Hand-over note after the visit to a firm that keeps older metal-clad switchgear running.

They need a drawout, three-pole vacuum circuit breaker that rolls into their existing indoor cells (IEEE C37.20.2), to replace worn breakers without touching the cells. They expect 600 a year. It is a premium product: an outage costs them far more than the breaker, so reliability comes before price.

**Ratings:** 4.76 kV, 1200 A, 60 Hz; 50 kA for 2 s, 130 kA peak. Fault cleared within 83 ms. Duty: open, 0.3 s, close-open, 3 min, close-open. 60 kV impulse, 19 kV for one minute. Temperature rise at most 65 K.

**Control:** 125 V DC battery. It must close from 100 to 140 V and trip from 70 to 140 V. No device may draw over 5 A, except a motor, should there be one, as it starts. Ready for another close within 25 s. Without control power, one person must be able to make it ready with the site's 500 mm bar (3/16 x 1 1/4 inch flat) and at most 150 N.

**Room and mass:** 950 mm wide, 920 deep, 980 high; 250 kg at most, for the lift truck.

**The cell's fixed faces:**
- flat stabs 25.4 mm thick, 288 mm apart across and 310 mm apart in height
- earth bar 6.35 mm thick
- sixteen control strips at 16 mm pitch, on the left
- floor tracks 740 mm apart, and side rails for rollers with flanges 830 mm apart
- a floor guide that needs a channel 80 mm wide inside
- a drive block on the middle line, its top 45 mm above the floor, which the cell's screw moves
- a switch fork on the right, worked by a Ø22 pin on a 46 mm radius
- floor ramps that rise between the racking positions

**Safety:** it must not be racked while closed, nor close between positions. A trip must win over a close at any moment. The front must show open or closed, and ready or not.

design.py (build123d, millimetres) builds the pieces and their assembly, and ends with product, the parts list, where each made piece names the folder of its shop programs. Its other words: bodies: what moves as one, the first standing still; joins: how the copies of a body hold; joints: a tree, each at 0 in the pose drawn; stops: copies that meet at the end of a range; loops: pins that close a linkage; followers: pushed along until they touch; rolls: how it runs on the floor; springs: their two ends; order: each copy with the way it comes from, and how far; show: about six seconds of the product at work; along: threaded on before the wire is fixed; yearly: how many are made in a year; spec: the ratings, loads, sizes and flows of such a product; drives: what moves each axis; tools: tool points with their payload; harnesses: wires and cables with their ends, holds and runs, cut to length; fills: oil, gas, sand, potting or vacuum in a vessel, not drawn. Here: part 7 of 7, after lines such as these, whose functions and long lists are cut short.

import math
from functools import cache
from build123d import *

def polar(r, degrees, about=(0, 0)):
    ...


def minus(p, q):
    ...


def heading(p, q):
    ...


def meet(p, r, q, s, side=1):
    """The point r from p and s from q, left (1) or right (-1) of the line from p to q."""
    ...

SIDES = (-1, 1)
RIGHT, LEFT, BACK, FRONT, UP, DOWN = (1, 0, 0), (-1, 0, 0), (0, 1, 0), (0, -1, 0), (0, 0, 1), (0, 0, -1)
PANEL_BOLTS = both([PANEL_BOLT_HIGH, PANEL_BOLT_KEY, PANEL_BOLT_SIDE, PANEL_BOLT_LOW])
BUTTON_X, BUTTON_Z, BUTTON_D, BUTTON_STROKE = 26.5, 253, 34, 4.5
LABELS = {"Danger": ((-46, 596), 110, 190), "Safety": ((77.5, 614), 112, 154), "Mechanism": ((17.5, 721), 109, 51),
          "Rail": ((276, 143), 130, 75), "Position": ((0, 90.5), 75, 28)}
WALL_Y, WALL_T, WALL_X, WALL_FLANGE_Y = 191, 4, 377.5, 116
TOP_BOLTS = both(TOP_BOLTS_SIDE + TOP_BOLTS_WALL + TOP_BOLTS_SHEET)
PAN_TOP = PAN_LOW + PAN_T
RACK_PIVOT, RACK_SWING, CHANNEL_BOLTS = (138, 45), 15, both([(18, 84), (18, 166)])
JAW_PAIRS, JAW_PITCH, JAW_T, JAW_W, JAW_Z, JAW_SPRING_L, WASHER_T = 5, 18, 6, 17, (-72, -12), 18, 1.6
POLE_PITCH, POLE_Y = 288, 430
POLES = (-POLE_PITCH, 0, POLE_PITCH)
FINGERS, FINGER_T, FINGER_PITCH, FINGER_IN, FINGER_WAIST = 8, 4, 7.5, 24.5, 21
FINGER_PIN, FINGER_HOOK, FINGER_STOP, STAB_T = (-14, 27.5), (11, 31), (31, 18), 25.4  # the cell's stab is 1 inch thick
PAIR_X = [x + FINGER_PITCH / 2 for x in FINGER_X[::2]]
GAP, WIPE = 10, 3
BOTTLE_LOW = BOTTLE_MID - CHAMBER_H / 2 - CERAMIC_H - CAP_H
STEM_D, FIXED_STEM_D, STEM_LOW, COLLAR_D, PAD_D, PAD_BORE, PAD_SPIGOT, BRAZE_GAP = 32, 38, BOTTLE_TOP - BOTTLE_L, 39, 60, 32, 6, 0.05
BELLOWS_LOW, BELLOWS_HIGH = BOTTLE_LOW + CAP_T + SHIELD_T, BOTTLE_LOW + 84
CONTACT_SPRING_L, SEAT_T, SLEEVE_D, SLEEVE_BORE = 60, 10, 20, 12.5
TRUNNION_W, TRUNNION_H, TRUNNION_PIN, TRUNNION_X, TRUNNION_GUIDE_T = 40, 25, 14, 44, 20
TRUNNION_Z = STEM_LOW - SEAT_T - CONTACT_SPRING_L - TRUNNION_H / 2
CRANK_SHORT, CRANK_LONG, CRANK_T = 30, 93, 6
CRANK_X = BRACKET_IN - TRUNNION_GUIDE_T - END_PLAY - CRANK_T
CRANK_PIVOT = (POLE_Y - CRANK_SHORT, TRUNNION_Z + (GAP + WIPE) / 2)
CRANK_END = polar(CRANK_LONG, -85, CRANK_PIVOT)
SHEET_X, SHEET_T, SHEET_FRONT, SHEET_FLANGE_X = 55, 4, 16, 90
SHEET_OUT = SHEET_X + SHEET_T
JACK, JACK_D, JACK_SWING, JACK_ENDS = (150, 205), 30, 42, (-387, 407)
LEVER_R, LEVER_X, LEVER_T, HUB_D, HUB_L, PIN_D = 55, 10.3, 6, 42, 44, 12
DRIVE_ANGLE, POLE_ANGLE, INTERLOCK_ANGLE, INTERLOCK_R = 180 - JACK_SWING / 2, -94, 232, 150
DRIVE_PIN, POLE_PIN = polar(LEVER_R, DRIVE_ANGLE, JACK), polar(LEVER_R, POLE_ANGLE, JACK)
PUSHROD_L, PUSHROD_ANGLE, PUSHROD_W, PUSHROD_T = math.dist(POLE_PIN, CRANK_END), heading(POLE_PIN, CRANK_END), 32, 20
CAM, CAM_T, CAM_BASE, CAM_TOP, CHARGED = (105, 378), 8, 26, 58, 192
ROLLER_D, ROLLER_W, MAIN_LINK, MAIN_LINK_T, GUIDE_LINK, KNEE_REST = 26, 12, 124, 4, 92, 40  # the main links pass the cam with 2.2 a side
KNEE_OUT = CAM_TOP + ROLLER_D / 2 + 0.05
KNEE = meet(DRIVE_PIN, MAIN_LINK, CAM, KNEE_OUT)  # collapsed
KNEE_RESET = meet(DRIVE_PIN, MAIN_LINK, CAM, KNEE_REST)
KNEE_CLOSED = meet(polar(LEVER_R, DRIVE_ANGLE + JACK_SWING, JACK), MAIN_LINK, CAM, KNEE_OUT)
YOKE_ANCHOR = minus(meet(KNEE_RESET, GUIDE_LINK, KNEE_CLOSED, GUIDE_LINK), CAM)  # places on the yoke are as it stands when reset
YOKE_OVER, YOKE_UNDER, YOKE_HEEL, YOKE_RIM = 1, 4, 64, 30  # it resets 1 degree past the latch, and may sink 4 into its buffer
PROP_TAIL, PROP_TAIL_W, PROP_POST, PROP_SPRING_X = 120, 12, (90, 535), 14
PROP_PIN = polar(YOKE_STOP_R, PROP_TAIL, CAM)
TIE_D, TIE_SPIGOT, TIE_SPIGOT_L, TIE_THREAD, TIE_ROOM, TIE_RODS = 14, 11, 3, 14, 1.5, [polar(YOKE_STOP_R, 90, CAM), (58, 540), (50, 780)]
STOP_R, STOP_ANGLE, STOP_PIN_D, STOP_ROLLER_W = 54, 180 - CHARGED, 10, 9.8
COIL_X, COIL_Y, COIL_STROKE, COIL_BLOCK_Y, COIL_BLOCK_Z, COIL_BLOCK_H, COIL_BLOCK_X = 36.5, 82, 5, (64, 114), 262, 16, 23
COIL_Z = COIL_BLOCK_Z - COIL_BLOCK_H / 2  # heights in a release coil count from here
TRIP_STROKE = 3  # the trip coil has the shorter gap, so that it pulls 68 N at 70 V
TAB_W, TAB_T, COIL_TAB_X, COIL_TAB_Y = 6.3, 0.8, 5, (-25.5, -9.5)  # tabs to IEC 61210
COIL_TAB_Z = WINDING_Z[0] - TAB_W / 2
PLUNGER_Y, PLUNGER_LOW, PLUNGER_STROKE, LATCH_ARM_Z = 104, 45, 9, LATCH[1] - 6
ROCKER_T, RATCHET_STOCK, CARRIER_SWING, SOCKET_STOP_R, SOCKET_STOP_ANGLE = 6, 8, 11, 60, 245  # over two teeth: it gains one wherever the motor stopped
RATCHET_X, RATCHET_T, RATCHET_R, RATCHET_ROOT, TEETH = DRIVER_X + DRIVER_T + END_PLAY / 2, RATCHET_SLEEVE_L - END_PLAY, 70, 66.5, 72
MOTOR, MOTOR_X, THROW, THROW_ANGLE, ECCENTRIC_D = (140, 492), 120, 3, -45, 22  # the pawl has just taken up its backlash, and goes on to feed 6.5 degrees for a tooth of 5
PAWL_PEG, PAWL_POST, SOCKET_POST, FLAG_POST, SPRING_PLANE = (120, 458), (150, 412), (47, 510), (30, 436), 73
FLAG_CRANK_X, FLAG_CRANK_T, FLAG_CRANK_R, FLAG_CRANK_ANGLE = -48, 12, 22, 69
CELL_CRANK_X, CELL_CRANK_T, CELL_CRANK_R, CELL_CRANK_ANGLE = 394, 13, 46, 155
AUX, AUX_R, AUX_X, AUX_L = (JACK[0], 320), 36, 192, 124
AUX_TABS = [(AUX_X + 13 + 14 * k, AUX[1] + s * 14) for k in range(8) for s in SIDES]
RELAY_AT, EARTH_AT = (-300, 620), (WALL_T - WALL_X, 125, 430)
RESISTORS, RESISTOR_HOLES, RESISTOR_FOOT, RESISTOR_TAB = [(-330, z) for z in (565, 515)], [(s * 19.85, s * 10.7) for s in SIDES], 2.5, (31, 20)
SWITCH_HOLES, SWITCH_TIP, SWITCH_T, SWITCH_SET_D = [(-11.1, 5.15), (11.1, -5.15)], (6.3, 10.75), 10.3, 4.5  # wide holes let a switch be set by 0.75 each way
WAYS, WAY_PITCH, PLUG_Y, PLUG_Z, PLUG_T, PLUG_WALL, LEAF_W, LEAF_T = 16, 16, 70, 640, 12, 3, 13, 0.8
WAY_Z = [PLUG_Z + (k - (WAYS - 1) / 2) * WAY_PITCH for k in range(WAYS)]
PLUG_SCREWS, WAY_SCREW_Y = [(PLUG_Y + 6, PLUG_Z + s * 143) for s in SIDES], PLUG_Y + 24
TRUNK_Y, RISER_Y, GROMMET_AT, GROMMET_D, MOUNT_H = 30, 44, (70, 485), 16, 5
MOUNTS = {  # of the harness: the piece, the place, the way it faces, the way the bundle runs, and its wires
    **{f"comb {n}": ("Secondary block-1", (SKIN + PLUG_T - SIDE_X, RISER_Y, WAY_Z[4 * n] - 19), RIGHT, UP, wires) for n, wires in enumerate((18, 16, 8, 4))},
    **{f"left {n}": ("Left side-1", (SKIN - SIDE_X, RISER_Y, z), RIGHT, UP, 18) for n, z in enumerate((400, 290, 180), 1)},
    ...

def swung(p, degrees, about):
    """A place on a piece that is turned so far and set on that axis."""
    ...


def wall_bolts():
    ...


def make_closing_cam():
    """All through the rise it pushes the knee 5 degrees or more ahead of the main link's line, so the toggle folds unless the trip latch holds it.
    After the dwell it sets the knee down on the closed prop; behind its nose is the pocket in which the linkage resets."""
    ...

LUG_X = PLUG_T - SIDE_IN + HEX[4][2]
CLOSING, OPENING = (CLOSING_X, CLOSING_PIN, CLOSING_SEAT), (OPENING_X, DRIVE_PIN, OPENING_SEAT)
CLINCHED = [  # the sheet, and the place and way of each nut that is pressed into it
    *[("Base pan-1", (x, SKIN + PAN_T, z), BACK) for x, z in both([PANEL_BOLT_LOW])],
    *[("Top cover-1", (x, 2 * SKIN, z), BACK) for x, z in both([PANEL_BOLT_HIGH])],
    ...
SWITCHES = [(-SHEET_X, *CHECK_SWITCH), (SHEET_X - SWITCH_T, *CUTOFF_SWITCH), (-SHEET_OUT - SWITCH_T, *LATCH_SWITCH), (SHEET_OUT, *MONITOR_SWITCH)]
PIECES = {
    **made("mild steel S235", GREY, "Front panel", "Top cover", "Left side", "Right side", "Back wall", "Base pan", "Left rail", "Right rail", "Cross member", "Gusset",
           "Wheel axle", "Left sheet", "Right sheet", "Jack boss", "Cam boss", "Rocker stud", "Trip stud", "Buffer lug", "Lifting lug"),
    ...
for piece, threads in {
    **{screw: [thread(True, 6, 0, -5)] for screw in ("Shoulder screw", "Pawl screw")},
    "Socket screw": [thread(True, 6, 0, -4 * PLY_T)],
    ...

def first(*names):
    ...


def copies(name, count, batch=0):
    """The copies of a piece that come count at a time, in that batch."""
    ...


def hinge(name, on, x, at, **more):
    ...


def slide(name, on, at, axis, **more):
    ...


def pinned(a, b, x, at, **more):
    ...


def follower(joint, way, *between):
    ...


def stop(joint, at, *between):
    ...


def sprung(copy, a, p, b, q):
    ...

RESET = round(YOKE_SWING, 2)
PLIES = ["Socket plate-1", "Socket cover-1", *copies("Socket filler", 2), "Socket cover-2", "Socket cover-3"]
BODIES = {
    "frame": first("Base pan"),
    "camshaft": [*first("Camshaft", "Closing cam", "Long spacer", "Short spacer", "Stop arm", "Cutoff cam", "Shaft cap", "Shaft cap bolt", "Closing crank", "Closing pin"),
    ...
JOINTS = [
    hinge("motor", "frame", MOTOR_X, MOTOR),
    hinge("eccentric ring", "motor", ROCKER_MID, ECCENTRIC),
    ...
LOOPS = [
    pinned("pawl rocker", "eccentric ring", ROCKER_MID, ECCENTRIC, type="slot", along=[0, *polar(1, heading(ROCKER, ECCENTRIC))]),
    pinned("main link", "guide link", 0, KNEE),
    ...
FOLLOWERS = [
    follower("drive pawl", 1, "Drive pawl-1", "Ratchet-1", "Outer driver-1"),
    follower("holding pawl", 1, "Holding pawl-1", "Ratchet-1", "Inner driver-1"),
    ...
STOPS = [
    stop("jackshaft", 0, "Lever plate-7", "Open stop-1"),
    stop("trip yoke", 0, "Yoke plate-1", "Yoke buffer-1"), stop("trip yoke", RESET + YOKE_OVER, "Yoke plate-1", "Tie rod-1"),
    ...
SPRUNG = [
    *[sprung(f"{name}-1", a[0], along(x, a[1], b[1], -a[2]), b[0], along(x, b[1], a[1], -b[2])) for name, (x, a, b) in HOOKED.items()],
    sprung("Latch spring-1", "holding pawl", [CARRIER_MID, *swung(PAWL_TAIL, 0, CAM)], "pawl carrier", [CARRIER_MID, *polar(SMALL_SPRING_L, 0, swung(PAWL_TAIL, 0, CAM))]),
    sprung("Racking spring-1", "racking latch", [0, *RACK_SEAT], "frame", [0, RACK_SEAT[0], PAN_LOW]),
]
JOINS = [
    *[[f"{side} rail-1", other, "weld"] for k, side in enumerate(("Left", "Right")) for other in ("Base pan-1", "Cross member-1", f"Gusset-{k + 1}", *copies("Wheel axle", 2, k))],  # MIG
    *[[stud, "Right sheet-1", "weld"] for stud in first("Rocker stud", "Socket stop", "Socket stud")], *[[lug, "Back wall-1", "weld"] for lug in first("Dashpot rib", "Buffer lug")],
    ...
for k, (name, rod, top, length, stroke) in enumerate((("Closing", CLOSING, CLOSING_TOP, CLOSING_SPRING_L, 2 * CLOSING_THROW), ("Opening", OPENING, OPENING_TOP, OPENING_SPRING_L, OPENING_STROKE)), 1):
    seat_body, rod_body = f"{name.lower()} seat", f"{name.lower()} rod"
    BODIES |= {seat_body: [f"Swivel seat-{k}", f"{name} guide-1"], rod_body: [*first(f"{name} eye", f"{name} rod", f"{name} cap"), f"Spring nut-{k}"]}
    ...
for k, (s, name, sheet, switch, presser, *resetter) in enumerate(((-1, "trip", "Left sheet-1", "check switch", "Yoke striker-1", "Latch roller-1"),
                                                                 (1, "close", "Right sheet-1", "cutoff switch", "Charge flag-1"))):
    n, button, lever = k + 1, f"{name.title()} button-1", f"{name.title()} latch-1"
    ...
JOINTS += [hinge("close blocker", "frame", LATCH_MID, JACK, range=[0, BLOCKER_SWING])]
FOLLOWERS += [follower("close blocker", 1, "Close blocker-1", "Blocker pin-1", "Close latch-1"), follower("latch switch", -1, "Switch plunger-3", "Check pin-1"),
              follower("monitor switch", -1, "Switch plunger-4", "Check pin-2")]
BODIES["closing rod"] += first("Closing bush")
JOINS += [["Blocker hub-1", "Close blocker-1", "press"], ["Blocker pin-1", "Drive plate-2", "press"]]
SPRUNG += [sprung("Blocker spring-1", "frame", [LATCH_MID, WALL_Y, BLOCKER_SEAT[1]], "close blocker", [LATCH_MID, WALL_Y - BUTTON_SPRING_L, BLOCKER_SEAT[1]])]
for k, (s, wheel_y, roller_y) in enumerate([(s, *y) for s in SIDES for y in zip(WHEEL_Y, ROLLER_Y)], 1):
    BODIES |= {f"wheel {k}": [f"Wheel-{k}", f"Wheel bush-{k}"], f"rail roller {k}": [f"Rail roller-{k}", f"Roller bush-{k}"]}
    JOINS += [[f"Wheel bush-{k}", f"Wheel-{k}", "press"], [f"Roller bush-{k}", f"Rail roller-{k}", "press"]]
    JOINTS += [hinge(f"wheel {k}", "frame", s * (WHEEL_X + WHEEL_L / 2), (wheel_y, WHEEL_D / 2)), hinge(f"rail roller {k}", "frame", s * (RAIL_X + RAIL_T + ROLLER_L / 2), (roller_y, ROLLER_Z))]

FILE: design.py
for k, (x, phase) in enumerate(zip(POLES, "ABC")):
    n, low, high = k + 1, 2 * k + 1, 2 * k + 2
    contact, trunnion, crank, pushrod = (f"{name} {phase}" for name in ("contact", "trunnion", "bell crank", "pushrod"))
    BODIES |= {contact: [*[f"{name}-{n}" for name in ("Moving stem", "Moving cup", "Bellows shield", "Stem clamp", "Clamp bolt", "Clamp washer", "Clamp nut", "Spring sleeve", "Trunnion washer", "Trunnion bolt")],
                         f"Contact ring-{low}", *copies("Shunt bolt", 2, k), *copies("Shunt washer", 2, k)],
               trunnion: [f"Trunnion-{n}"], pushrod: [f"{name}-{n}" for name in ("Pushrod", "Barrel nut", "Jam nut", "Rod end")],
               crank: [*copies("Bell crank", 2, k), f"Crank pin-{n}", *copies("Crank clip", 2, k), *copies("Crank spacer", 2, k)]}
    JOINTS += [hinge(pushrod, "jackshaft", x, POLE_PIN), hinge(crank, "frame", x, CRANK_PIVOT),
               slide(trunnion, "frame", [x, POLE_Y, TRUNNION_Z], UP, range=[-0.1, GAP + WIPE + 0.1]), slide(contact, "frame", [x, POLE_Y, BOTTLE_LOW], UP, range=[0, GAP], flexes=f"Shunt-{n}")]
    LOOPS += [pinned(pushrod, crank, x, CRANK_END),
              pinned(crank, trunnion, x + CRANK_X + CRANK_T / 2, (POLE_Y, TRUNNION_Z), type="slot", along=[0, *polar(1, heading(CRANK_PIVOT, (POLE_Y, TRUNNION_Z)))])]
    FOLLOWERS += [follower(contact, 1, f"Trunnion washer-{n}", f"Trunnion-{n}")]
    STOPS += [stop(contact, GAP, f"Contact ring-{low}", f"Contact ring-{high}")]
    SPRUNG += [sprung(f"Contact spring-{n}", trunnion, [x, POLE_Y, TRUNNION_Z + TRUNNION_H / 2], contact, [x, POLE_Y, STEM_LOW - SEAT_T]),
               sprung(f"Bellows-{n}", "frame", [x, POLE_Y, BELLOWS_LOW], contact, [x, POLE_Y, BELLOWS_HIGH])]  # brazed at both ends; the air in it pushes the contact shut
    JOINS += [[f"{level} rib-{n}", f"{level} bracket-{n}", "weld"] for level in ("Upper", "Lower")]
    JOINS += [[insert, f"Insulator-{m}", "overmould"] for m in (low, high) for insert in copies("Insert", 4, m - 1)]
    for m, end in ((low, "Moving"), (high, "Fixed")):  # in the vacuum furnace
        JOINS += [[a, b, "braze"] for a, b in ((f"Arc chamber-{n}", f"Chamber cover-{m}"), (f"Chamber cover-{m}", f"Seal ring-{m}"), (f"Seal ring-{m}", f"Ceramic-{m}"), (f"Ceramic-{m}", f"End cap-{m}"),
                                               (f"End cap-{m}", f"End shield-{m}"), (f"{end} stem-{n}", f"{end} cup-{n}"), (f"{end} cup-{n}", f"Contact ring-{m}"))]
    JOINS += [[f"Fixed stem-{n}", f"Terminal pad-{n}", "braze"], [f"Terminal pad-{n}", f"End cap-{high}", "braze"],
              [f"Moving stem-{n}", f"Bellows shield-{n}", "braze"], [f"Bellows-{n}", f"End shield-{low}", "braze"],
              [f"Stem guide-{n}", f"End cap-{low}", "glue"], [f"Stem clamp-{n}", f"Moving stem-{n}", "clamp"]]


# ---------------------------------------------------------------- order of assembly
def put(names, way=None, travel=60):
    names = [names] if isinstance(names, str) else names
    return {"put": names, "from": way, "travel": travel} if way else {"put": names}


def led(names, *path):
    return {**put(names), "path": path}


def from_sides(names, travel=40):
    """The first half comes from the left, the rest from the right."""
    return [put(names[:len(names) // 2], LEFT, travel), put(names[len(names) // 2:], RIGHT, travel)]


def group(name, *steps):
    return {"group": name, "steps": steps}


def clinched(sheet):
    """A sheet, and the nuts that are pressed into it."""
    return [put(sheet), *[put(f"Clinch nut-{n}", way, 8) for n, (name, _, way) in enumerate(CLINCHED, 1) if name == sheet]]


def mounts(piece):
    return [put(f"Tie mount-{n}", mount[2], 10) for n, mount in enumerate(MOUNTS.values(), 1) if mount[0] == piece]


def pin_steps(pin, clips, way=RIGHT, travel=42):
    return [put(pin, way, travel), put(clips, FRONT, 16)]


def cluster_steps(k):
    """The fingers are stacked on the bars from one side, a pair and its spring at a time."""
    fingers, steps = copies("Finger", 2 * FINGERS, k), []
    retainers = dict(zip((0, len(PAIR_X) - 1), copies("Cluster retainer", 2, k)))
    for j, spring in enumerate(copies("Finger spring", len(PAIR_X), k)):
        steps += [put(names, RIGHT, 90) for names in (fingers[2 * j::FINGERS], copies("Equalizer pin", 2, len(PAIR_X) * k + j), spring)]
        if j in retainers:
            steps.append(put(retainers[j], UP, 80))
        steps.append(put(fingers[2 * j + 1::FINGERS], RIGHT, 90))
    return [*steps, *[led(spool, [0, 0, -s * FINGER_STOP[1]], [0, 70, 0]) for s, spool in zip(SIDES, copies("Finger stop", 2, k))],
            *from_sides(copies("Cage plate", 2, k)), *pin_steps(copies("Finger pin", 2, k), copies("Finger clip", 4, k), travel=80)]


def pole_steps(k):
    """One pole, built on the bench."""
    n, low, high = k + 1, 2 * k + 1, 2 * k + 2
    shell = ("End cap", "End shield", "Ceramic", "Seal ring", "Chamber cover")
    bolts, washers = copies("Bar bolt", 4, k), copies("Bar washer", 4, k)
    return [
        group(f"fixed end {n}", put(f"Fixed stem-{n}"), put(f"Terminal pad-{n}", UP), *[put(f"{name}-{high}", DOWN, 140) for name in shell], put(f"Fixed cup-{n}", DOWN), put(f"Contact ring-{high}", DOWN)),
        group(f"interrupter {n}", put(f"End cap-{low}"), *[put(f"{name}-{low}", UP) for name in shell[1:]],
              *[put(f"{name}-{n}", UP, 200) for name in ("Bellows", "Bellows shield", "Moving stem", "Moving cup")], put(f"Contact ring-{low}", UP),
              put(f"Arc chamber-{n}", UP), put(f"@fixed end {n}", UP, 80)),
        *[group(f"insulator {m}", put(copies("Insert", 4, m - 1)), put(f"Insulator-{m}", UP, 100)) for m in (low, high)],  # cast round its inserts
        group(f"shunt {n}", put(f"Stem clamp-{n}"), put(f"Shunt-{n}", BACK), put(copies("Shunt washer", 2, k), UP, 40), led(copies("Shunt bolt", 2, k), [0, 26, 0], [0, 0, 40]),
              put(f"Terminal block-{n}", BACK), put(copies("Shunt washer", 2, k + 3), UP, 40), led(copies("Shunt bolt", 2, k + 3), [0, -26, 0], [0, 0, 40]),
              put(f"Clamp bolt-{n}", RIGHT), put(f"Clamp washer-{n}", LEFT), put(f"Clamp nut-{n}", LEFT)),
        *[group(f"{level.lower()} support {n}", put(f"{level} bracket-{n}"), put(f"{level} rib-{n}", UP), put(f"@insulator {m}", FRONT), put(copies("Bracket bolt", 2, m - 1), BACK))
          for level, m in (("Upper", low), ("Lower", high))],
        group(f"pole {n}", put(f"@interrupter {n}"), put(f"Stem guide-{n}", DOWN, 100), put(f"Centring plate-{n}", DOWN, 100), put(f"@shunt {n}", DOWN),
              *[put(f"{name}-{n}", DOWN, 130) for name in ("Spring sleeve", "Contact spring", "Trunnion", "Trunnion washer", "Trunnion bolt")],
              *from_sides(copies("Bell crank", 2, k)), *from_sides(copies("Trunnion guide", 2, k)), put(f"@lower support {n}", FRONT, 200),
              put(copies("Centring shim", 4, k), UP, 30), *from_sides(copies("Guide bolt", 4, k)), *from_sides(copies("Centring bolt", 4, k)), *pin_steps(f"Crank pivot-{n}", copies("Pivot clip", 2, k), travel=140),
              put(f"Upper bar-{low}", UP), put([f"Stem spacer-{n}", f"Bar spacer-{low}"], UP), put(f"Upper bar-{high}", UP), put(f"Pole head-{n}", UP),
              put(f"@upper support {n}", FRONT, 200), put(f"Stem washer-{n}", UP), put(f"Stem bolt-{n}", UP, 110), put(washers[:2], DOWN), put(bolts[:2], DOWN),
              put(f"Lower bar-{low}", UP), put(f"Bar spacer-{high}", UP), put(f"Lower bar-{high}", UP), put(washers[2:], UP), put(bolts[2:], UP),
              put(copies("Block shim", 8, k), BACK, 90), *from_sides(copies("Strut", 2, k)), *from_sides(copies("Strut sleeve", 8, k)), *from_sides(copies("Strut screw", 8, k)),
              *cluster_steps(low - 1), *cluster_steps(high - 1)),
        put(f"@pole {n}", BACK, 200), put(copies("Insulator washer", 4, k), FRONT, 45), put(copies("Insulator bolt", 4, k), FRONT, 75)]


def pushrod_steps(k):
    n = k + 1
    way = [0, *polar(1, PUSHROD_ANGLE)]
    return [group(f"insulating rod {n}", put(f"Pushrod-{n}"), put(f"Barrel nut-{n}", RIGHT)),
            group(f"pushrod {n}", put([f"Rod end-{n}", f"Rod end ball-{n}"]), put(f"Jam nut-{n}", way), put(f"@insulating rod {n}", way)),
            put(f"@pushrod {n}", way, 100), put(copies("Rod end shim", 2, k), DOWN, 30),
            led(f"Link pin-{n}", [85 if k == 1 else 40, 0, 0], OUT), put(copies("Link clip", 2, k), FRONT, 16), put(copies("Crank spacer", 2, k), DOWN, 40),
            *pin_steps(f"Crank pin-{n}", copies("Crank clip", 2, k), travel=70)]


def release_steps(k, pin):
    """The core is screwed home first; the can is then pressed on with its tabs to the front."""
    n = k + 1
    return [group(f"winding {n}", put(f"Coil bobbin-{n}"), {**put(f"Coil winding-{n}"), "in_place": "wound"}),
            group(f"armature {n}", put(f"Coil plunger-{n}"), put(pin, UP), put(f"Residual shim-{n}", UP)),
            group(f"coil {n}", put(f"Coil can-{n}"), put(f"@winding {n}", DOWN, 90), put(copies("Coil tab", 2, k), FRONT, 20), put(f"Coil washer-{n}", DOWN), put(f"Coil end-{n}", DOWN),
                  put(f"Bobbin pin-{n}", BACK, 10)),
            group(f"release {n}", put(f"Coil block-{n}"), put(f"Coil core-{n}", DOWN), put(f"@coil {n}", DOWN), put(f"@armature {n}", DOWN, 112), put(f"Coil clip-{n}", LEFT, 12),
                  put(f"Trip spring-{n}", FRONT))]


def switch_steps(k, inside, outside):
    return [put(copies(f"Switch {part}", 2, k), way) for part, way in (("screw", inside), ("washer", outside), ("nut", outside))]


def spring_steps(name, k, rod):
    way = [0, *polar(1, heading(*rod[1:]))]
    return [*[led(f"{name} {piece}-1", [10 * u for u in way], OUT) for piece in ("spring", "cap")], put(f"{name} rod-1", way, 360), put(f"Spring nut-{k}", way, 70)]


OUT = [0, -220, 0]  # through the open front
WALL_NUTS = copies("Wall nut", len(wall_bolts()))
LEVERS = [copies("Lever plate", 2), copies("Drive plate", 2), copies("Lever plate", 2, 1), copies("Lever plate", 2, 2), ["Lever plate-7", "Interlock plate-1"]]
# Screws without a lock nut, a sprung washer or a serrated flange are set with thread locker. The serrations also earth the painted panels.
ORDER = [
    group("truck", *clinched("Base pan-1"), *from_sides(first("Left rail", "Right rail")), put(["Cross member-1", *copies("Gusset", 2)], UP), *from_sides(copies("Wheel axle", 4)),
          put(copies("Lifting lug", 2), UP)),
    put("@truck"), *mounts("Base pan-1"), put("Guide channel-1", DOWN), put(copies("Channel bolt", 4), UP), put(copies("Channel nut", 4), DOWN),
    *[group(f"{name.lower()}-{n}", put(f"{name}-{n}"), put(f"{bush}-{n}", RIGHT, 30)) for name, bush in (("Wheel", "Wheel bush"), ("Rail roller", "Roller bush")) for n in range(1, 5)],
    *from_sides(copies("@wheel", 4)[::-1]), *from_sides(copies("Wheel bolt", 4)[::-1]),
    *from_sides(copies("@rail roller", 4)), *from_sides(copies("Roller axle", 4), 50), *from_sides(copies("Roller nut", 4)[::-1]),
    put([*copies("Racking spacer", 2), "Racking spring-1"], DOWN), put("Racking latch-1", DOWN), *pin_steps("Racking pin-1", copies("Racking clip", 2), travel=100),
    put("Code plate-1", BACK), put(copies("Code bolt", 2), BACK), put(copies("Code nut", 2), FRONT, 20),
    group("ground shoe", put("Ground bar-1"), put(copies("Jaw pin", JAW_PAIRS), LEFT), put(copies("Ground jaw", JAW_PAIRS, 1), RIGHT), put(copies("Jaw bolt", JAW_PAIRS), RIGHT),
          *[put(copies(name, JAW_PAIRS, batch), LEFT) for name, batch in (("Jaw spacer", 0), ("Ground jaw", 0), ("Jaw washer", 0), ("Jaw spring", 0), ("Jaw washer", 1), ("Jaw nut", 0))]),
    *[group(f"beam {n}", put(f"Pole beam-{n}"), put(f"Beam rib-{n}", FRONT)) for n in (1, 2)],
    group("back wall", *clinched("Back wall-1"), put("@beam 1", BACK), put("@beam 2", BACK), put("Ground pad-1", BACK),
          put(first("Dashpot rib", "Buffer lug"), FRONT), put("Yoke buffer-1", UP, 20)),
    put("@back wall", UP), led(copies("Pan bolt", 6), [0, -30, 0], [0, 0, 40], OUT), put(WALL_NUTS[:6], BACK),
    put("@ground shoe", BACK), put(copies("Ground bolt", 2), FRONT), put(copies("Ground washer", 2), BACK), put(copies("Ground nut", 2), BACK),
    put(copies("Gusset shim", 2), UP), *from_sides(copies("Gusset bolt", 8)[::-1]),
    *[group(f"outer bush {n}", put(f"Jack flange-{n}"), put(f"Jack bush-{n + 2}", way)) for n, way in ((1, LEFT), (2, RIGHT))],
    *from_sides(["@outer bush 2", "@outer bush 1"]), *from_sides(copies("Jack bolt", 4)[::-1]),
    *[step for k in range(3) for step in pole_steps(k)],
    group("left sheet", *clinched("Left sheet-1"), put(first("Jack boss", "Cam boss"), LEFT), put("Trip stud-1", RIGHT), put(first("Jack bush", "Cam bearing", "Cam needles"), LEFT),
          put(first("Limit switch", "Switch plunger"), RIGHT), *switch_steps(0, RIGHT, LEFT), put("Contact flag-1", RIGHT), put("Shoulder screw-1", RIGHT),
          put(["Limit switch-3", "Switch plunger-3"], LEFT), *switch_steps(2, LEFT, RIGHT), put("Trip rocker-1", RIGHT), put("Rocker clip-2", FRONT, 16), put("Grommet-1", LEFT, 10), *mounts("Left sheet-1")),
    group("right sheet", *clinched("Right sheet-1"), put(first("Rocker stud", "Socket stop", "Socket stud"), RIGHT), put(["Jack boss-2", "Cam boss-2"], RIGHT),
          put(["Jack bush-2", "Cam bearing-2", "Cam needles-2", "Eccentric bush-1", "Prop post-1", *copies("Spring post", 3)], RIGHT),
          put(["Limit switch-2", "Switch plunger-2"], LEFT), *switch_steps(1, LEFT, RIGHT), put("Charge flag-1", LEFT), put("Shoulder screw-2", LEFT), put("Flag spring-1", LEFT),
          put(["Limit switch-4", "Switch plunger-4"], RIGHT), *switch_steps(3, RIGHT, LEFT), *mounts("Right sheet-1")),
    *release_steps(0, "Trip coil pin-1"), *release_steps(1, "Coil pin-1"),
    *[group(f"latch {n}", put(f"{name} latch-1"), put([f"Latch bearing-{n}", f"Latch needles-{n}", f"Check pin-{n}"], RIGHT)) for n, name in ((1, "Trip"), (2, "Close"))],
    *[group(ring.lower(), put(f"{ring}-1"), put(first(f"{name} bearing", f"{name} needles"), RIGHT)) for ring, name in (("Cam roller", "Knee"), ("Eccentric ring", "Eccentric"))],
    *[group(f"lever {n}", put(f"Lever hub-{n}"), *from_sides(plates)) for n, plates in enumerate(LEVERS, 1)],
    group("toggle", put("Knee pin-1"), put("@cam roller", RIGHT), *from_sides(copies("Main link", 2)), *from_sides(copies("Guide link", 2)), put(copies("Link clip", 2, 6), FRONT, 16),
          put("@lever 2", BACK), put("Blocker pin-1", RIGHT), put("Link spacer-1", FRONT), *pin_steps("Link pin-6", copies("Link clip", 2, 5)), put("Anchor pin-1", RIGHT),
          *from_sides(copies("Anchor spacer", 2))),
    group("left yoke", put("Yoke plate-1"), put(first("Latch roller", "Yoke striker"), LEFT), put("Roller collar-1", RIGHT), put("Latch roller nut-1", RIGHT)),
    group("stop arm", put("Stop pin-1"), put("Stop roller-1", RIGHT), put("Stop arm-1", RIGHT), put("Stop cross pin-1", [0, *polar(1, STOP_ANGLE + 90)], 25)),
    group("ratchet", put("Ratchet-1"), put(first("Ratchet pin", "Ratchet sleeve"), RIGHT), *from_sides(first("Inner driver", "Outer driver"))),
    group("closing eye", put("Closing eye-1"), put("Closing bush-1", LEFT)),
    group("eccentric", put("Eccentric-1"), put("@eccentric ring", LEFT), put("Eccentric spacer-1", LEFT)),
    *[group(f"prop {n}", put(f"Yoke sleeve-{n}"), put(f"Closed prop-{n}", way), put(f"Prop shim-{n}", way)) for n, way in ((1, RIGHT), (2, LEFT))],
    group("camshaft", put("Camshaft-1"), put("Closing cam-1", RIGHT, 110), *from_sides(["@prop 1", "@prop 2"], 100), put("Prop pin-1", RIGHT),
          put("@toggle", DOWN), *from_sides(["@left yoke", "Yoke plate-2"], 100), *from_sides(copies("Anchor bolt", 2)),
          put("Yoke post-1", BACK), *from_sides(copies("Yoke screw", 2)),
          put("Long spacer-1", LEFT, 80), put("Shaft shim-5", LEFT), put("Short spacer-1", RIGHT, 80), put("@stop arm", RIGHT, 80), put("Cutoff cam-1", RIGHT, 80)),
    group("socket", put("Socket hub-1"), *[put(ply, RIGHT) for ply in PLIES], *[put(name, LEFT) for name in first("Socket bush", "Socket link", "Socket screw")]),
    group("pawl carrier", put("Carrier plate-1"), put("Carrier post-1", RIGHT), put("Carrier cheek-1", RIGHT), put("Carrier pin-1", LEFT),
          *[put(name, FRONT) for name in first("Latch spring", "Holding pawl", "Pawl spacer")],
          *pin_steps("Pawl pin-1", copies("Pawl clip", 2), LEFT), put("@ratchet", [0, *polar(1, -20)], 140)),
    group("rocker", put("Drive pawl-1"), put("Pawl peg-1", LEFT), put("Pawl washer-1", LEFT), put("Pawl rocker-1", LEFT), put("Rocker hub-1", LEFT), put("Pawl screw-1", RIGHT)),
    *[group(f"{name.lower()} seat", put(f"Swivel seat-{n}"), put(f"{name} guide-1", [0, *polar(1, heading(*rod[1:]))])) for n, name, rod in ((1, "Closing", CLOSING), (2, "Opening", OPENING))],
    group("blocker", put("Close blocker-1"), put("Blocker hub-1", RIGHT)),
    group("operator", put("@left sheet"), put(copies("Tie rod", 3), RIGHT), put(copies("Tie screw", 3), LEFT), put("@release 1", RIGHT),
          *[put(name, RIGHT, 160) for name in ("Latch spacer-1", "@latch 1", "Latch shaft-1", "@camshaft", "@latch 2", "Latch spacer-2", "Button bar-1")],
          put(copies("Block screw", 4), LEFT), put("@release 2", RIGHT), put("@right sheet", RIGHT, 100),
          put(copies("Tie screw", 3, 1) + copies("Block screw", 4, 1), RIGHT), put("Reset spring-1", BACK),
          put("Prop spring-1", [0, *polar(1, heading(PROP_PIN, PROP_POST) - 90)], 20), put("@blocker", BACK, 90),
          put("@socket", RIGHT), put("Socket clip-1", BACK, 25), put("@pawl carrier", RIGHT), put("Shaft cap-1", RIGHT), put("Shaft cap bolt-1", RIGHT), put("Socket spring-1", BACK, 20),
          put("@rocker", RIGHT), put("Rocker clip-1", FRONT, 16), put("@eccentric", RIGHT), put("Pawl spring-1", [0, *polar(1, heading(PAWL_PEG, PAWL_POST) - 90)], 20),
          put("Closing crank-1", LEFT), put("Set screw-2", DOWN), put("@closing eye", LEFT), put("Closing pin-1", LEFT), put("@closing seat", LEFT)),
    put("Seat screw-1", FRONT), put(WALL_NUTS[22], BACK), led("@operator", [0, 0, 25], [0, -220, 0]), put(copies("Sheet bolt", 8), FRONT, 30), put(WALL_NUTS[6:14], BACK), put("Blocker spring-1", LEFT, 30),
    *[led(f"@lever {n}", [0, 0, 30], OUT) for n in (1, 3, 4, 5)],
    group("flag crank", put("Flag crank-1"), put("Flag pin-1", LEFT)), led("@flag crank", [8, 0, 0], [0, 0, -72], OUT),
    put("Jackshaft-1", RIGHT, 800), led("Dog screw-1", [0, *polar(-18, FLAG_CRANK_ANGLE)], [8, 0, 0], [0, 0, -30], OUT),
    *from_sides(copies("Jack nut", 4)), put(copies("Hub pin", 5), FRONT, 220),
    *from_sides(copies("Shaft shim", 2)), *from_sides(copies("Shaft shim", 2, 1)), *from_sides(copies("Jack circlip", 2)),
    put(copies("Interlock plunger", 2), DOWN, 240), put(copies("Plunger clip", 4), LEFT, 12),
    *[step for k in range(3) for step in pushrod_steps(k)],
    put("Buffer roller-1", FRONT, 30), *pin_steps("Link pin-5", copies("Link clip", 2, 4)),
    group("dashpot", put("Dashpot block-1"), put(first("Dashpot", "Dashpot rod"), UP), put("Open stop-1", DOWN)), put("@dashpot", UP), put(copies("Dashpot bolt", 2), LEFT, 24),
    put("Opening eye-1", UP, 30), *pin_steps("Link pin-4", copies("Link clip", 2, 3)),
    put("Spring cheek-1", LEFT, 20), put("Spring cheek-3", FRONT), put("@opening seat", LEFT, 20), put("Spring cheek-2", LEFT, 20), put(copies("Cheek bolt", 6), FRONT, 30), put(WALL_NUTS[14:20], BACK),
    *spring_steps("Opening", 2, OPENING), *spring_steps("Closing", 1, CLOSING),
    group("motor", put("Motor bracket-1"), put(first("Motor case", "Motor shaft"), RIGHT), put(copies("Motor screw", 4), LEFT)),
    put("@motor", RIGHT, 30), put(copies("Motor foot bolt", 2), FRONT, 30), put(WALL_NUTS[20:22], BACK), put("Set screw-3", FRONT, 15),
    put(first("Auxiliary switch", "Auxiliary rotor"), FRONT), put("Anti-pump relay-1", FRONT), put(copies("Control screw", 6), FRONT, 20),
    put(copies("Coil resistor", 2), FRONT), put(copies("Resistor screw", 4), FRONT, 20),
    *[led(name, [40, 0, 0], OUT) for name in first("Earth lock washer", "Earth screw")],
    led("Aux link-1", [0, 0, 50], OUT), put("Shoulder screw-3", RIGHT, 20), put("Shoulder screw-4", LEFT, 20),
    put(copies("Button spring", 2), FRONT), put(first("Trip button", "Close button"), FRONT),
    group("control plate", put("Control plate-1"), put(first("Counter", "Counter lever"), BACK), put(copies("Counter screw", 2), BACK)),
    put("@control plate", FRONT, 90), put(copies("Faceplate screw", 4), FRONT),
    *from_sides(copies("Barrier post", 2)), *[led(f"Barrier post screw-{n}", [-22 * s, 0, 0], [0, 0, -20], [0, 300, 0]) for n, s in enumerate(SIDES, 1)],
    *from_sides(copies("Barrier", 2)), *from_sides(copies("Barrier screw", 2)), *from_sides(copies("Side spacer", 6)),
    group("secondary", put("Secondary block-1"), *[put(copies(name, WAYS), LEFT) for name in ("Way sleeve", "Secondary contact", "Way screw")],
          put(copies("Way nut", WAYS), RIGHT), put(copies("Way lock washer", WAYS), RIGHT), put(copies("Way nut", WAYS, 1), RIGHT), *mounts("Secondary block-1")),
    group("left side", *clinched("Left side-1"), put("@secondary", RIGHT), put(copies("Secondary screw", 2), RIGHT), *mounts("Left side-1")),
    group("right side", *clinched("Right side-1"), *mounts("Right side-1")),
    *from_sides(["@left side", "@right side"], 60), *from_sides(copies("Side bolt", 6)), *[led(copies("Side nut", 3, k), [-30 * s, 0, 0], OUT) for k, s in enumerate(SIDES)],
    group("cell crank", put("Cell crank-1"), put("Cell pin-1", RIGHT), put("Set screw-1", [0, *polar(1, CELL_CRANK_ANGLE)], 15)),
    put("@cell crank", RIGHT), put("Cell crank pin-1", [0, *polar(1, CELL_CRANK_ANGLE + 90)]),
    group("top cover", *clinched("Top cover-1"), put("Striker-1", LEFT), put(copies("Striker bolt", 2), LEFT), put(copies("Striker nut", 2), RIGHT), put("Rating label-1", FRONT)),
    put("@top cover", UP, 250), put(copies("Top bolt", len(TOP_BOLTS)), UP),
    group("front panel", put("Front panel-1"), put([*copies("Handle", 2), *first("Faceplate", *[f"{name} label" for name in LABELS])], FRONT),
          put(copies("Handle bolt", 4), FRONT), put(copies("Handle nut", 4), BACK)),
    put("@front panel", FRONT), put(copies("Panel bolt", len(PANEL_BOLTS)), FRONT),
]


# ---------------------------------------------------------------- control wiring
def terminals(on, by, out, pins, **more):
    return {"on": on, "by": by, "at": [sum(p[k] for p in pins.values()) / len(pins) for k in range(3)], "out": out, "pins": pins, **more}


def switch_tabs(k, degrees, by="spade 6.3", **tabs):
    x, middle, angle = SWITCHES[k]
    return terminals(f"Limit switch-{k + 1}", by, [0, *polar(1, angle + degrees)], {name: [x + SWITCH_T / 2, *swung(p, angle, middle)] for name, p in tabs.items()})


def chain(net, amps, *pins):
    return [[net, a, b, "1.5 mm2 grey", amps] for a, b in zip(pins, pins[1:])]


def tied(*via):
    return {"via": via, "cover": "ties"}


RELAY_TABS = dict(zip(("12", "22", "14", "24", "11", "21", "A1", "A2"), [(u, s * 9) for u in (-16.5, -5.5, 5.5, 16.5) for s in SIDES]))
HARNESS = {
    "name": "Control", "after": "Side nut-6",
    "ends": {
        **{f"way{g}": terminals("Secondary block-1", "ring M4", FRONT, {str(k + 1): [LUG_X, WAY_SCREW_Y, WAY_Z[k]] for k in range(4 * n, 4 * n + 4)}, row=RIGHT)
           for n, g in enumerate("ABCD")},
        **{f"aux{g}": terminals("Auxiliary switch-1", "spade 6.3", FRONT, {str(k + 1): [x, AUX[0] - 35, z] for k, (x, z) in enumerate(AUX_TABS[:14]) if k // 4 == n})
           for n, g in enumerate("ABCD")},
        **{name: terminals(f"Coil tab-{2 * n}", "spade 6.3", FRONT, {pin: [s * COIL_X + u * COIL_TAB_X, COIL_Y + COIL_TAB_Y[0], COIL_Z + COIL_TAB_Z] for pin, u in zip("12", SIDES)})
           for n, s, name in ((1, -1, "trip"), (2, 1, "close"))},
        **{f"{name}R": terminals(copy, "spade 6.3", FRONT, {pin: [x + s * RESISTOR_TAB[0], WALL_Y - RESISTOR_TAB[1], z] for pin, s in zip("12", SIDES)})
           for name, copy, (x, z) in zip(("trip", "close"), copies("Coil resistor", 2), RESISTORS)},
        "relay": terminals("Anti-pump relay-1", "spade 6.3", FRONT, {pin: [RELAY_AT[0] + u, WALL_Y - 63, RELAY_AT[1] + v] for pin, (u, v) in RELAY_TABS.items() if pin not in ("14", "22")}),
        "checkC": switch_tabs(0, -90, COM=(-9, -16)), "check": switch_tabs(0, 0, NO=(21.9, -1.5), NC=(21.9, 4.5)),
        "latchC": switch_tabs(2, -90, COM=(-9, -16)), "latch": switch_tabs(2, 0, NO=(21.9, -1.5)),
        "monitorC": switch_tabs(3, -90, COM=(-9, -16)), "monitor": switch_tabs(3, 0, NO=(21.9, -1.5)),
        "cutoffC": switch_tabs(1, 0, "flag 6.3", COM=(-8.6, -14)), "cutoff": switch_tabs(1, 0, NO=(21.9, -1.5), NC=(21.9, 4.5)),
        "motor": {"on": "Motor case-1", "by": "lead", "at": [MOTOR_X + 160, MOTOR[0] - 22, MOTOR[1]], "out": RIGHT, "row": UP, "pitch": 4},
        "earth": {"on": "Earth screw-1", "by": "ring M5", "at": EARTH_AT, "out": DOWN, "row": RIGHT}},
    "holds": {
        **{name: {"tie": f"Tie mount-{n}", "at": [u + v * (MOUNT_H + 0.3 + 1.8 * math.sqrt(wires)) for u, v in zip(p, out)], "along": way}
           for n, (name, (_, p, out, way, wires)) in enumerate(MOUNTS.items(), 1)},
        "aux fork": {"at": [AUX_X + AUX_L / 2, 55, 208], "along": UP},
        "check fork": {"at": [-SHEET_X + 14, GROMMET_AT[0] + 14, GROMMET_AT[1]], "along": BACK}},

    "runs": [
        tied("wayD", 68, "comb 3", 65, "comb 2", 65, "comb 1", 65, "comb 0", 104, "left 1", 112, "left 2", 112, "left 3", 148, "pan 1", 142, "pan 2", 142, "pan 3", 137, "pan 4", 72, "pan 5", 148, "aux fork"),
        ["wayC", 68, "comb 2"], ["wayB", 68, "comb 1"], ["wayA", 68, "comb 0"], tied("relay", 130, "comb 1"), ["earth", 110, "left 1"],
        *[["aux fork", length, f"aux{g}"] for g, length in zip("ABCD", (148, 140, 140, 145))],
        tied("pan 5", 127, "pan 6", 140, "right 1", 132, "right 2", 132, "right 3", 148, "motor"),
        tied("pan 2", 142, "check 1", 132, "check 2", 107, "check 3", 95, [-SHEET_OUT, *GROMMET_AT], "check fork"), ["check fork", 36, "checkC"], ["check fork", 96, [-SHEET_X + 10, GROMMET_AT[0] + 20, TIE_RODS[0][1] - 14], "check"],
        ["pan 2", 123, [-SHEET_X, TRUNK_Y, PAN_TOP + 28], "trip 1", 56, "trip"], ["pan 3", 95, "close 1", 56, "close"], ["tripR", 146, "comb 1"], ["closeR", 146, "comb 0"],
        ["check 1", 110, "latchC"], ["check 1", 150, [-SHEET_OUT - 8, 112, 243], "latch"],
        ["pan 4", 140, "monitor 1"], ["monitor 1", 103, "monitorC"], ["monitor 1", 146, [SHEET_OUT + 8, 112, 238], "monitor"],
        ["pan 3", 102, "cutoff 0", 66, "cutoff 1", 84, "cutoff 2", 48, "cutoff"], ["cutoff 2", 74, "cutoffC"]],
    "wires": [
        *chain("M+", 2.7, "wayA.1", "monitorC.COM"), *chain("M1", 2.7, "monitor.NO", "cutoffC.COM"),
        *chain("M", 2.7, "cutoff.NC", "motor.1"), *chain("M-", 2.7, "motor.2", "wayA.2"), *chain("charged", 0.1, "cutoff.NO", "wayB.7"),
        *chain("C+", 4, "relay.21", "wayA.3", "checkC.COM", "auxB.5"), *chain("C1", 4, "check.NO", "latchC.COM"), *chain("C2", 4, "latch.NO", "relay.11"), *chain("C3", 4, "relay.12", "auxA.3"),
        *chain("C4", 4, "auxA.4", "close.1"), *chain("C5", 4, "close.2", "closeR.1"), *chain("C-", 4, "closeR.2", "wayA.4", "relay.A2"),
        *chain("Y", 0.1, "relay.24", "auxB.6", "check.NC", "relay.A1"),
        *chain("T+", 4, "wayB.5", "auxA.1"), *chain("T1", 4, "auxA.2", "trip.1"), *chain("T2", 4, "trip.2", "tripR.1"), *chain("T-", 4, "tripR.2", "wayB.6"),
        *[wire for k in range(7, 15) for wire in chain(f"spare {k - 6}", 1, f"aux{'ABCD'[(k - 1) // 4]}.{k}", f"way{'ABCD'[k // 4]}.{k + 1}")],
        ["PE", "wayD.16", "earth.1", "1.5 mm2 green-yellow"]],
}

# Which of yoke and jackshaft the cam moves depends on the trip latch, so their angles are worked out here from cam and toggle
RACKING = 200
FED = 186.5  # the motor's last stroke; the spring takes the camshaft on from here


def jack_angle(knee):
    return round(heading(JACK, meet(JACK, LEVER_R, knee, MAIN_LINK)) % 360 - DRIVE_ANGLE, 2)


def lifted_knee(turn):
    """Where the cam, turned so far, holds the roller while the yoke is latched."""
    anchor, track = swung(YOKE_ANCHOR, 0, CAM), make_closing_cam().faces().sort_by(Axis.Z)[0]
    low, high = (heading(anchor, knee) % 360 for knee in (KNEE_RESET, KNEE_CLOSED))
    for _ in range(16):
        middle = (low + high) / 2
        clear = track.distance_to((*swung(minus(polar(GUIDE_LINK, middle, anchor), CAM), -turn, (0, 0)), 0)) > KNEE_OUT - CAM_TOP
        low, high = (low, middle) if clear else (middle, high)
    return polar(GUIDE_LINK, high, anchor)


CAM_STROKE = [(turn, jack_angle(lifted_knee(turn))) for turn in (*range(CHARGED + 12, 250, 12), *range(250, 280, 7), *range(290, 351, 12), 360)]
COLLAPSE = [(yoke, jack_angle(swung(minus(KNEE, CAM), yoke, CAM))) for yoke in (38, 30, 20, 10, 5, 0)]
SHOW = [
    {"move": {"roll": RACKING, "trip interlock": PLUNGER_STROKE, "pawl carrier": CARRIER_SWING, "camshaft": CARRIER_SWING}, "seconds": 0.8},
    {"move": {"motor": 360 * math.ceil((FED - CARRIER_SWING) * TEETH / 360), "trip interlock": 0, "pawl carrier": 0, "camshaft": FED}, "seconds": 1.5, "steady": True},
    {"move": {"camshaft": CHARGED, "ratchet": FED - CHARGED}, "seconds": 0.1, "steady": True},
    {"move": {"trip yoke": RESET + YOKE_OVER, "jackshaft": 0}, "seconds": 0.3},
    {"move": {"close coil": COIL_STROKE}, "seconds": 0.2},
    *[{"move": {"camshaft": cam, "ratchet": FED - cam, "jackshaft": jack, "trip yoke": RESET}, "seconds": 0.1, "steady": True} for cam, jack in CAM_STROKE],
    {"move": {"close coil": 0}, "seconds": 0.5},
    {"move": {"trip coil": TRIP_STROKE}, "seconds": 0.2},
    *[{"move": {"trip yoke": yoke, "jackshaft": jack}, "seconds": 0.1, "steady": True} for yoke, jack in COLLAPSE],
    {"move": {"trip coil": 0, "roll": 0, "trip interlock": PLUNGER_STROKE}, "seconds": 0.8},
    {"move": {"trip interlock": 0, "close button": BUTTON_STROKE}, "seconds": 0.2},
    {"move": {"close button": 0, "trip button": BUTTON_STROKE}, "seconds": 0.2},
    {"move": {"trip button": 0, "racking latch": RACK_SWING}, "seconds": 0.2},
    {"move": {"racking latch": 0}, "seconds": 0.2},
]

product = {
    "name": "Drawout vacuum circuit breaker, 4.76 kV, 1200 A, 50 kA",
    "yearly": 600,
    "pieces": PIECES,
    "bodies": BODIES,
    "joins": JOINS,
    "joints": JOINTS,
    "stops": STOPS,
    "loops": LOOPS,
    "followers": FOLLOWERS,
    "springs": SPRUNG,
    "rolls": {"along": BACK, "wheels": [[f"wheel {n}", f"Wheel-{n}"] for n in range(1, 5)]},
    "drives": [{"joint": "motor", "by": first("Motor case", "Motor shaft"), "rated": 5, "peak": 12, "speed": 1800, "brake": False},
               *[{"joint": f"{name} coil", "by": [f"Coil core-{n}", f"Coil plunger-{n}"], "rated": pull, "peak": 140, "speed": 500, "brake": False}
                 for n, name, pull in ((1, "trip", 90), (2, "close", 70))]],
    "fills": [{"in": chamber, "of": "vacuum", "litres": 1.3} for chamber in copies("Arc chamber", 3)],
    # Supplies, all from the cell and fused there: 4.76 kV 1200 A through the finger clusters; 125 V DC through the secondary contacts.
    # Ways 1 and 2, 2.7 A: monitor switch, cutoff switch and motor; nothing recharges while a button, coil or interlock holds the close latch off. Way 7: spring charged.
    # Ways 3 and 4, 4 A: yoke switch (charged and reset), latch check switch, anti-pump relay, auxiliary b contact, close coil and its resistor.
    # An a contact picks the relay up, and so does the yoke switch when the toggle collapses: one command gives one attempt, trip-free or not.
    # Ways 5 and 6, 4 A: auxiliary a contact, trip coil and its resistor. Ways 8 to 15: spare contacts. Way 16: earth. One harness reaches them all.
    "harnesses": [HARNESS],
    "order": ORDER,
    "show": SHOW,
    "spec": {"volts": 4760, "amps": 1200, "hz": 60, "ka": 50, "bil_kv": 60, "watts_lost": 150, "cooling": "AN",  # the loss is an estimate, from 35 micro-ohms a pole
             "ip": "IP00",  # the cell encloses the poles
             "grams": 193000,
             "loads": [{"on": "Pole head-2", "newtons": 4300, "way": RIGHT}],  # 130 kA peak on the upper arm and half the interrupter, doubled for its swing
             "work": [{"drive": "jackshaft", "by": "spring", "out": "contact B", "travel": GAP}],
             "mates": [["Finger-1", "flat stab 25.4"], ["Ground jaw-1", "ground blade 6.35"], ["Secondary contact-1", "secondary strips 16"],
                       ["Rail roller-1", "cell track"], ["Guide channel-1", "cell guide"], ["Cell pin-1", "cell switch fork"]],
             "swap": {"pull": FRONT, "grip": "Handle-1", "release": "racking latch", "live": False, "tools": True}},
}
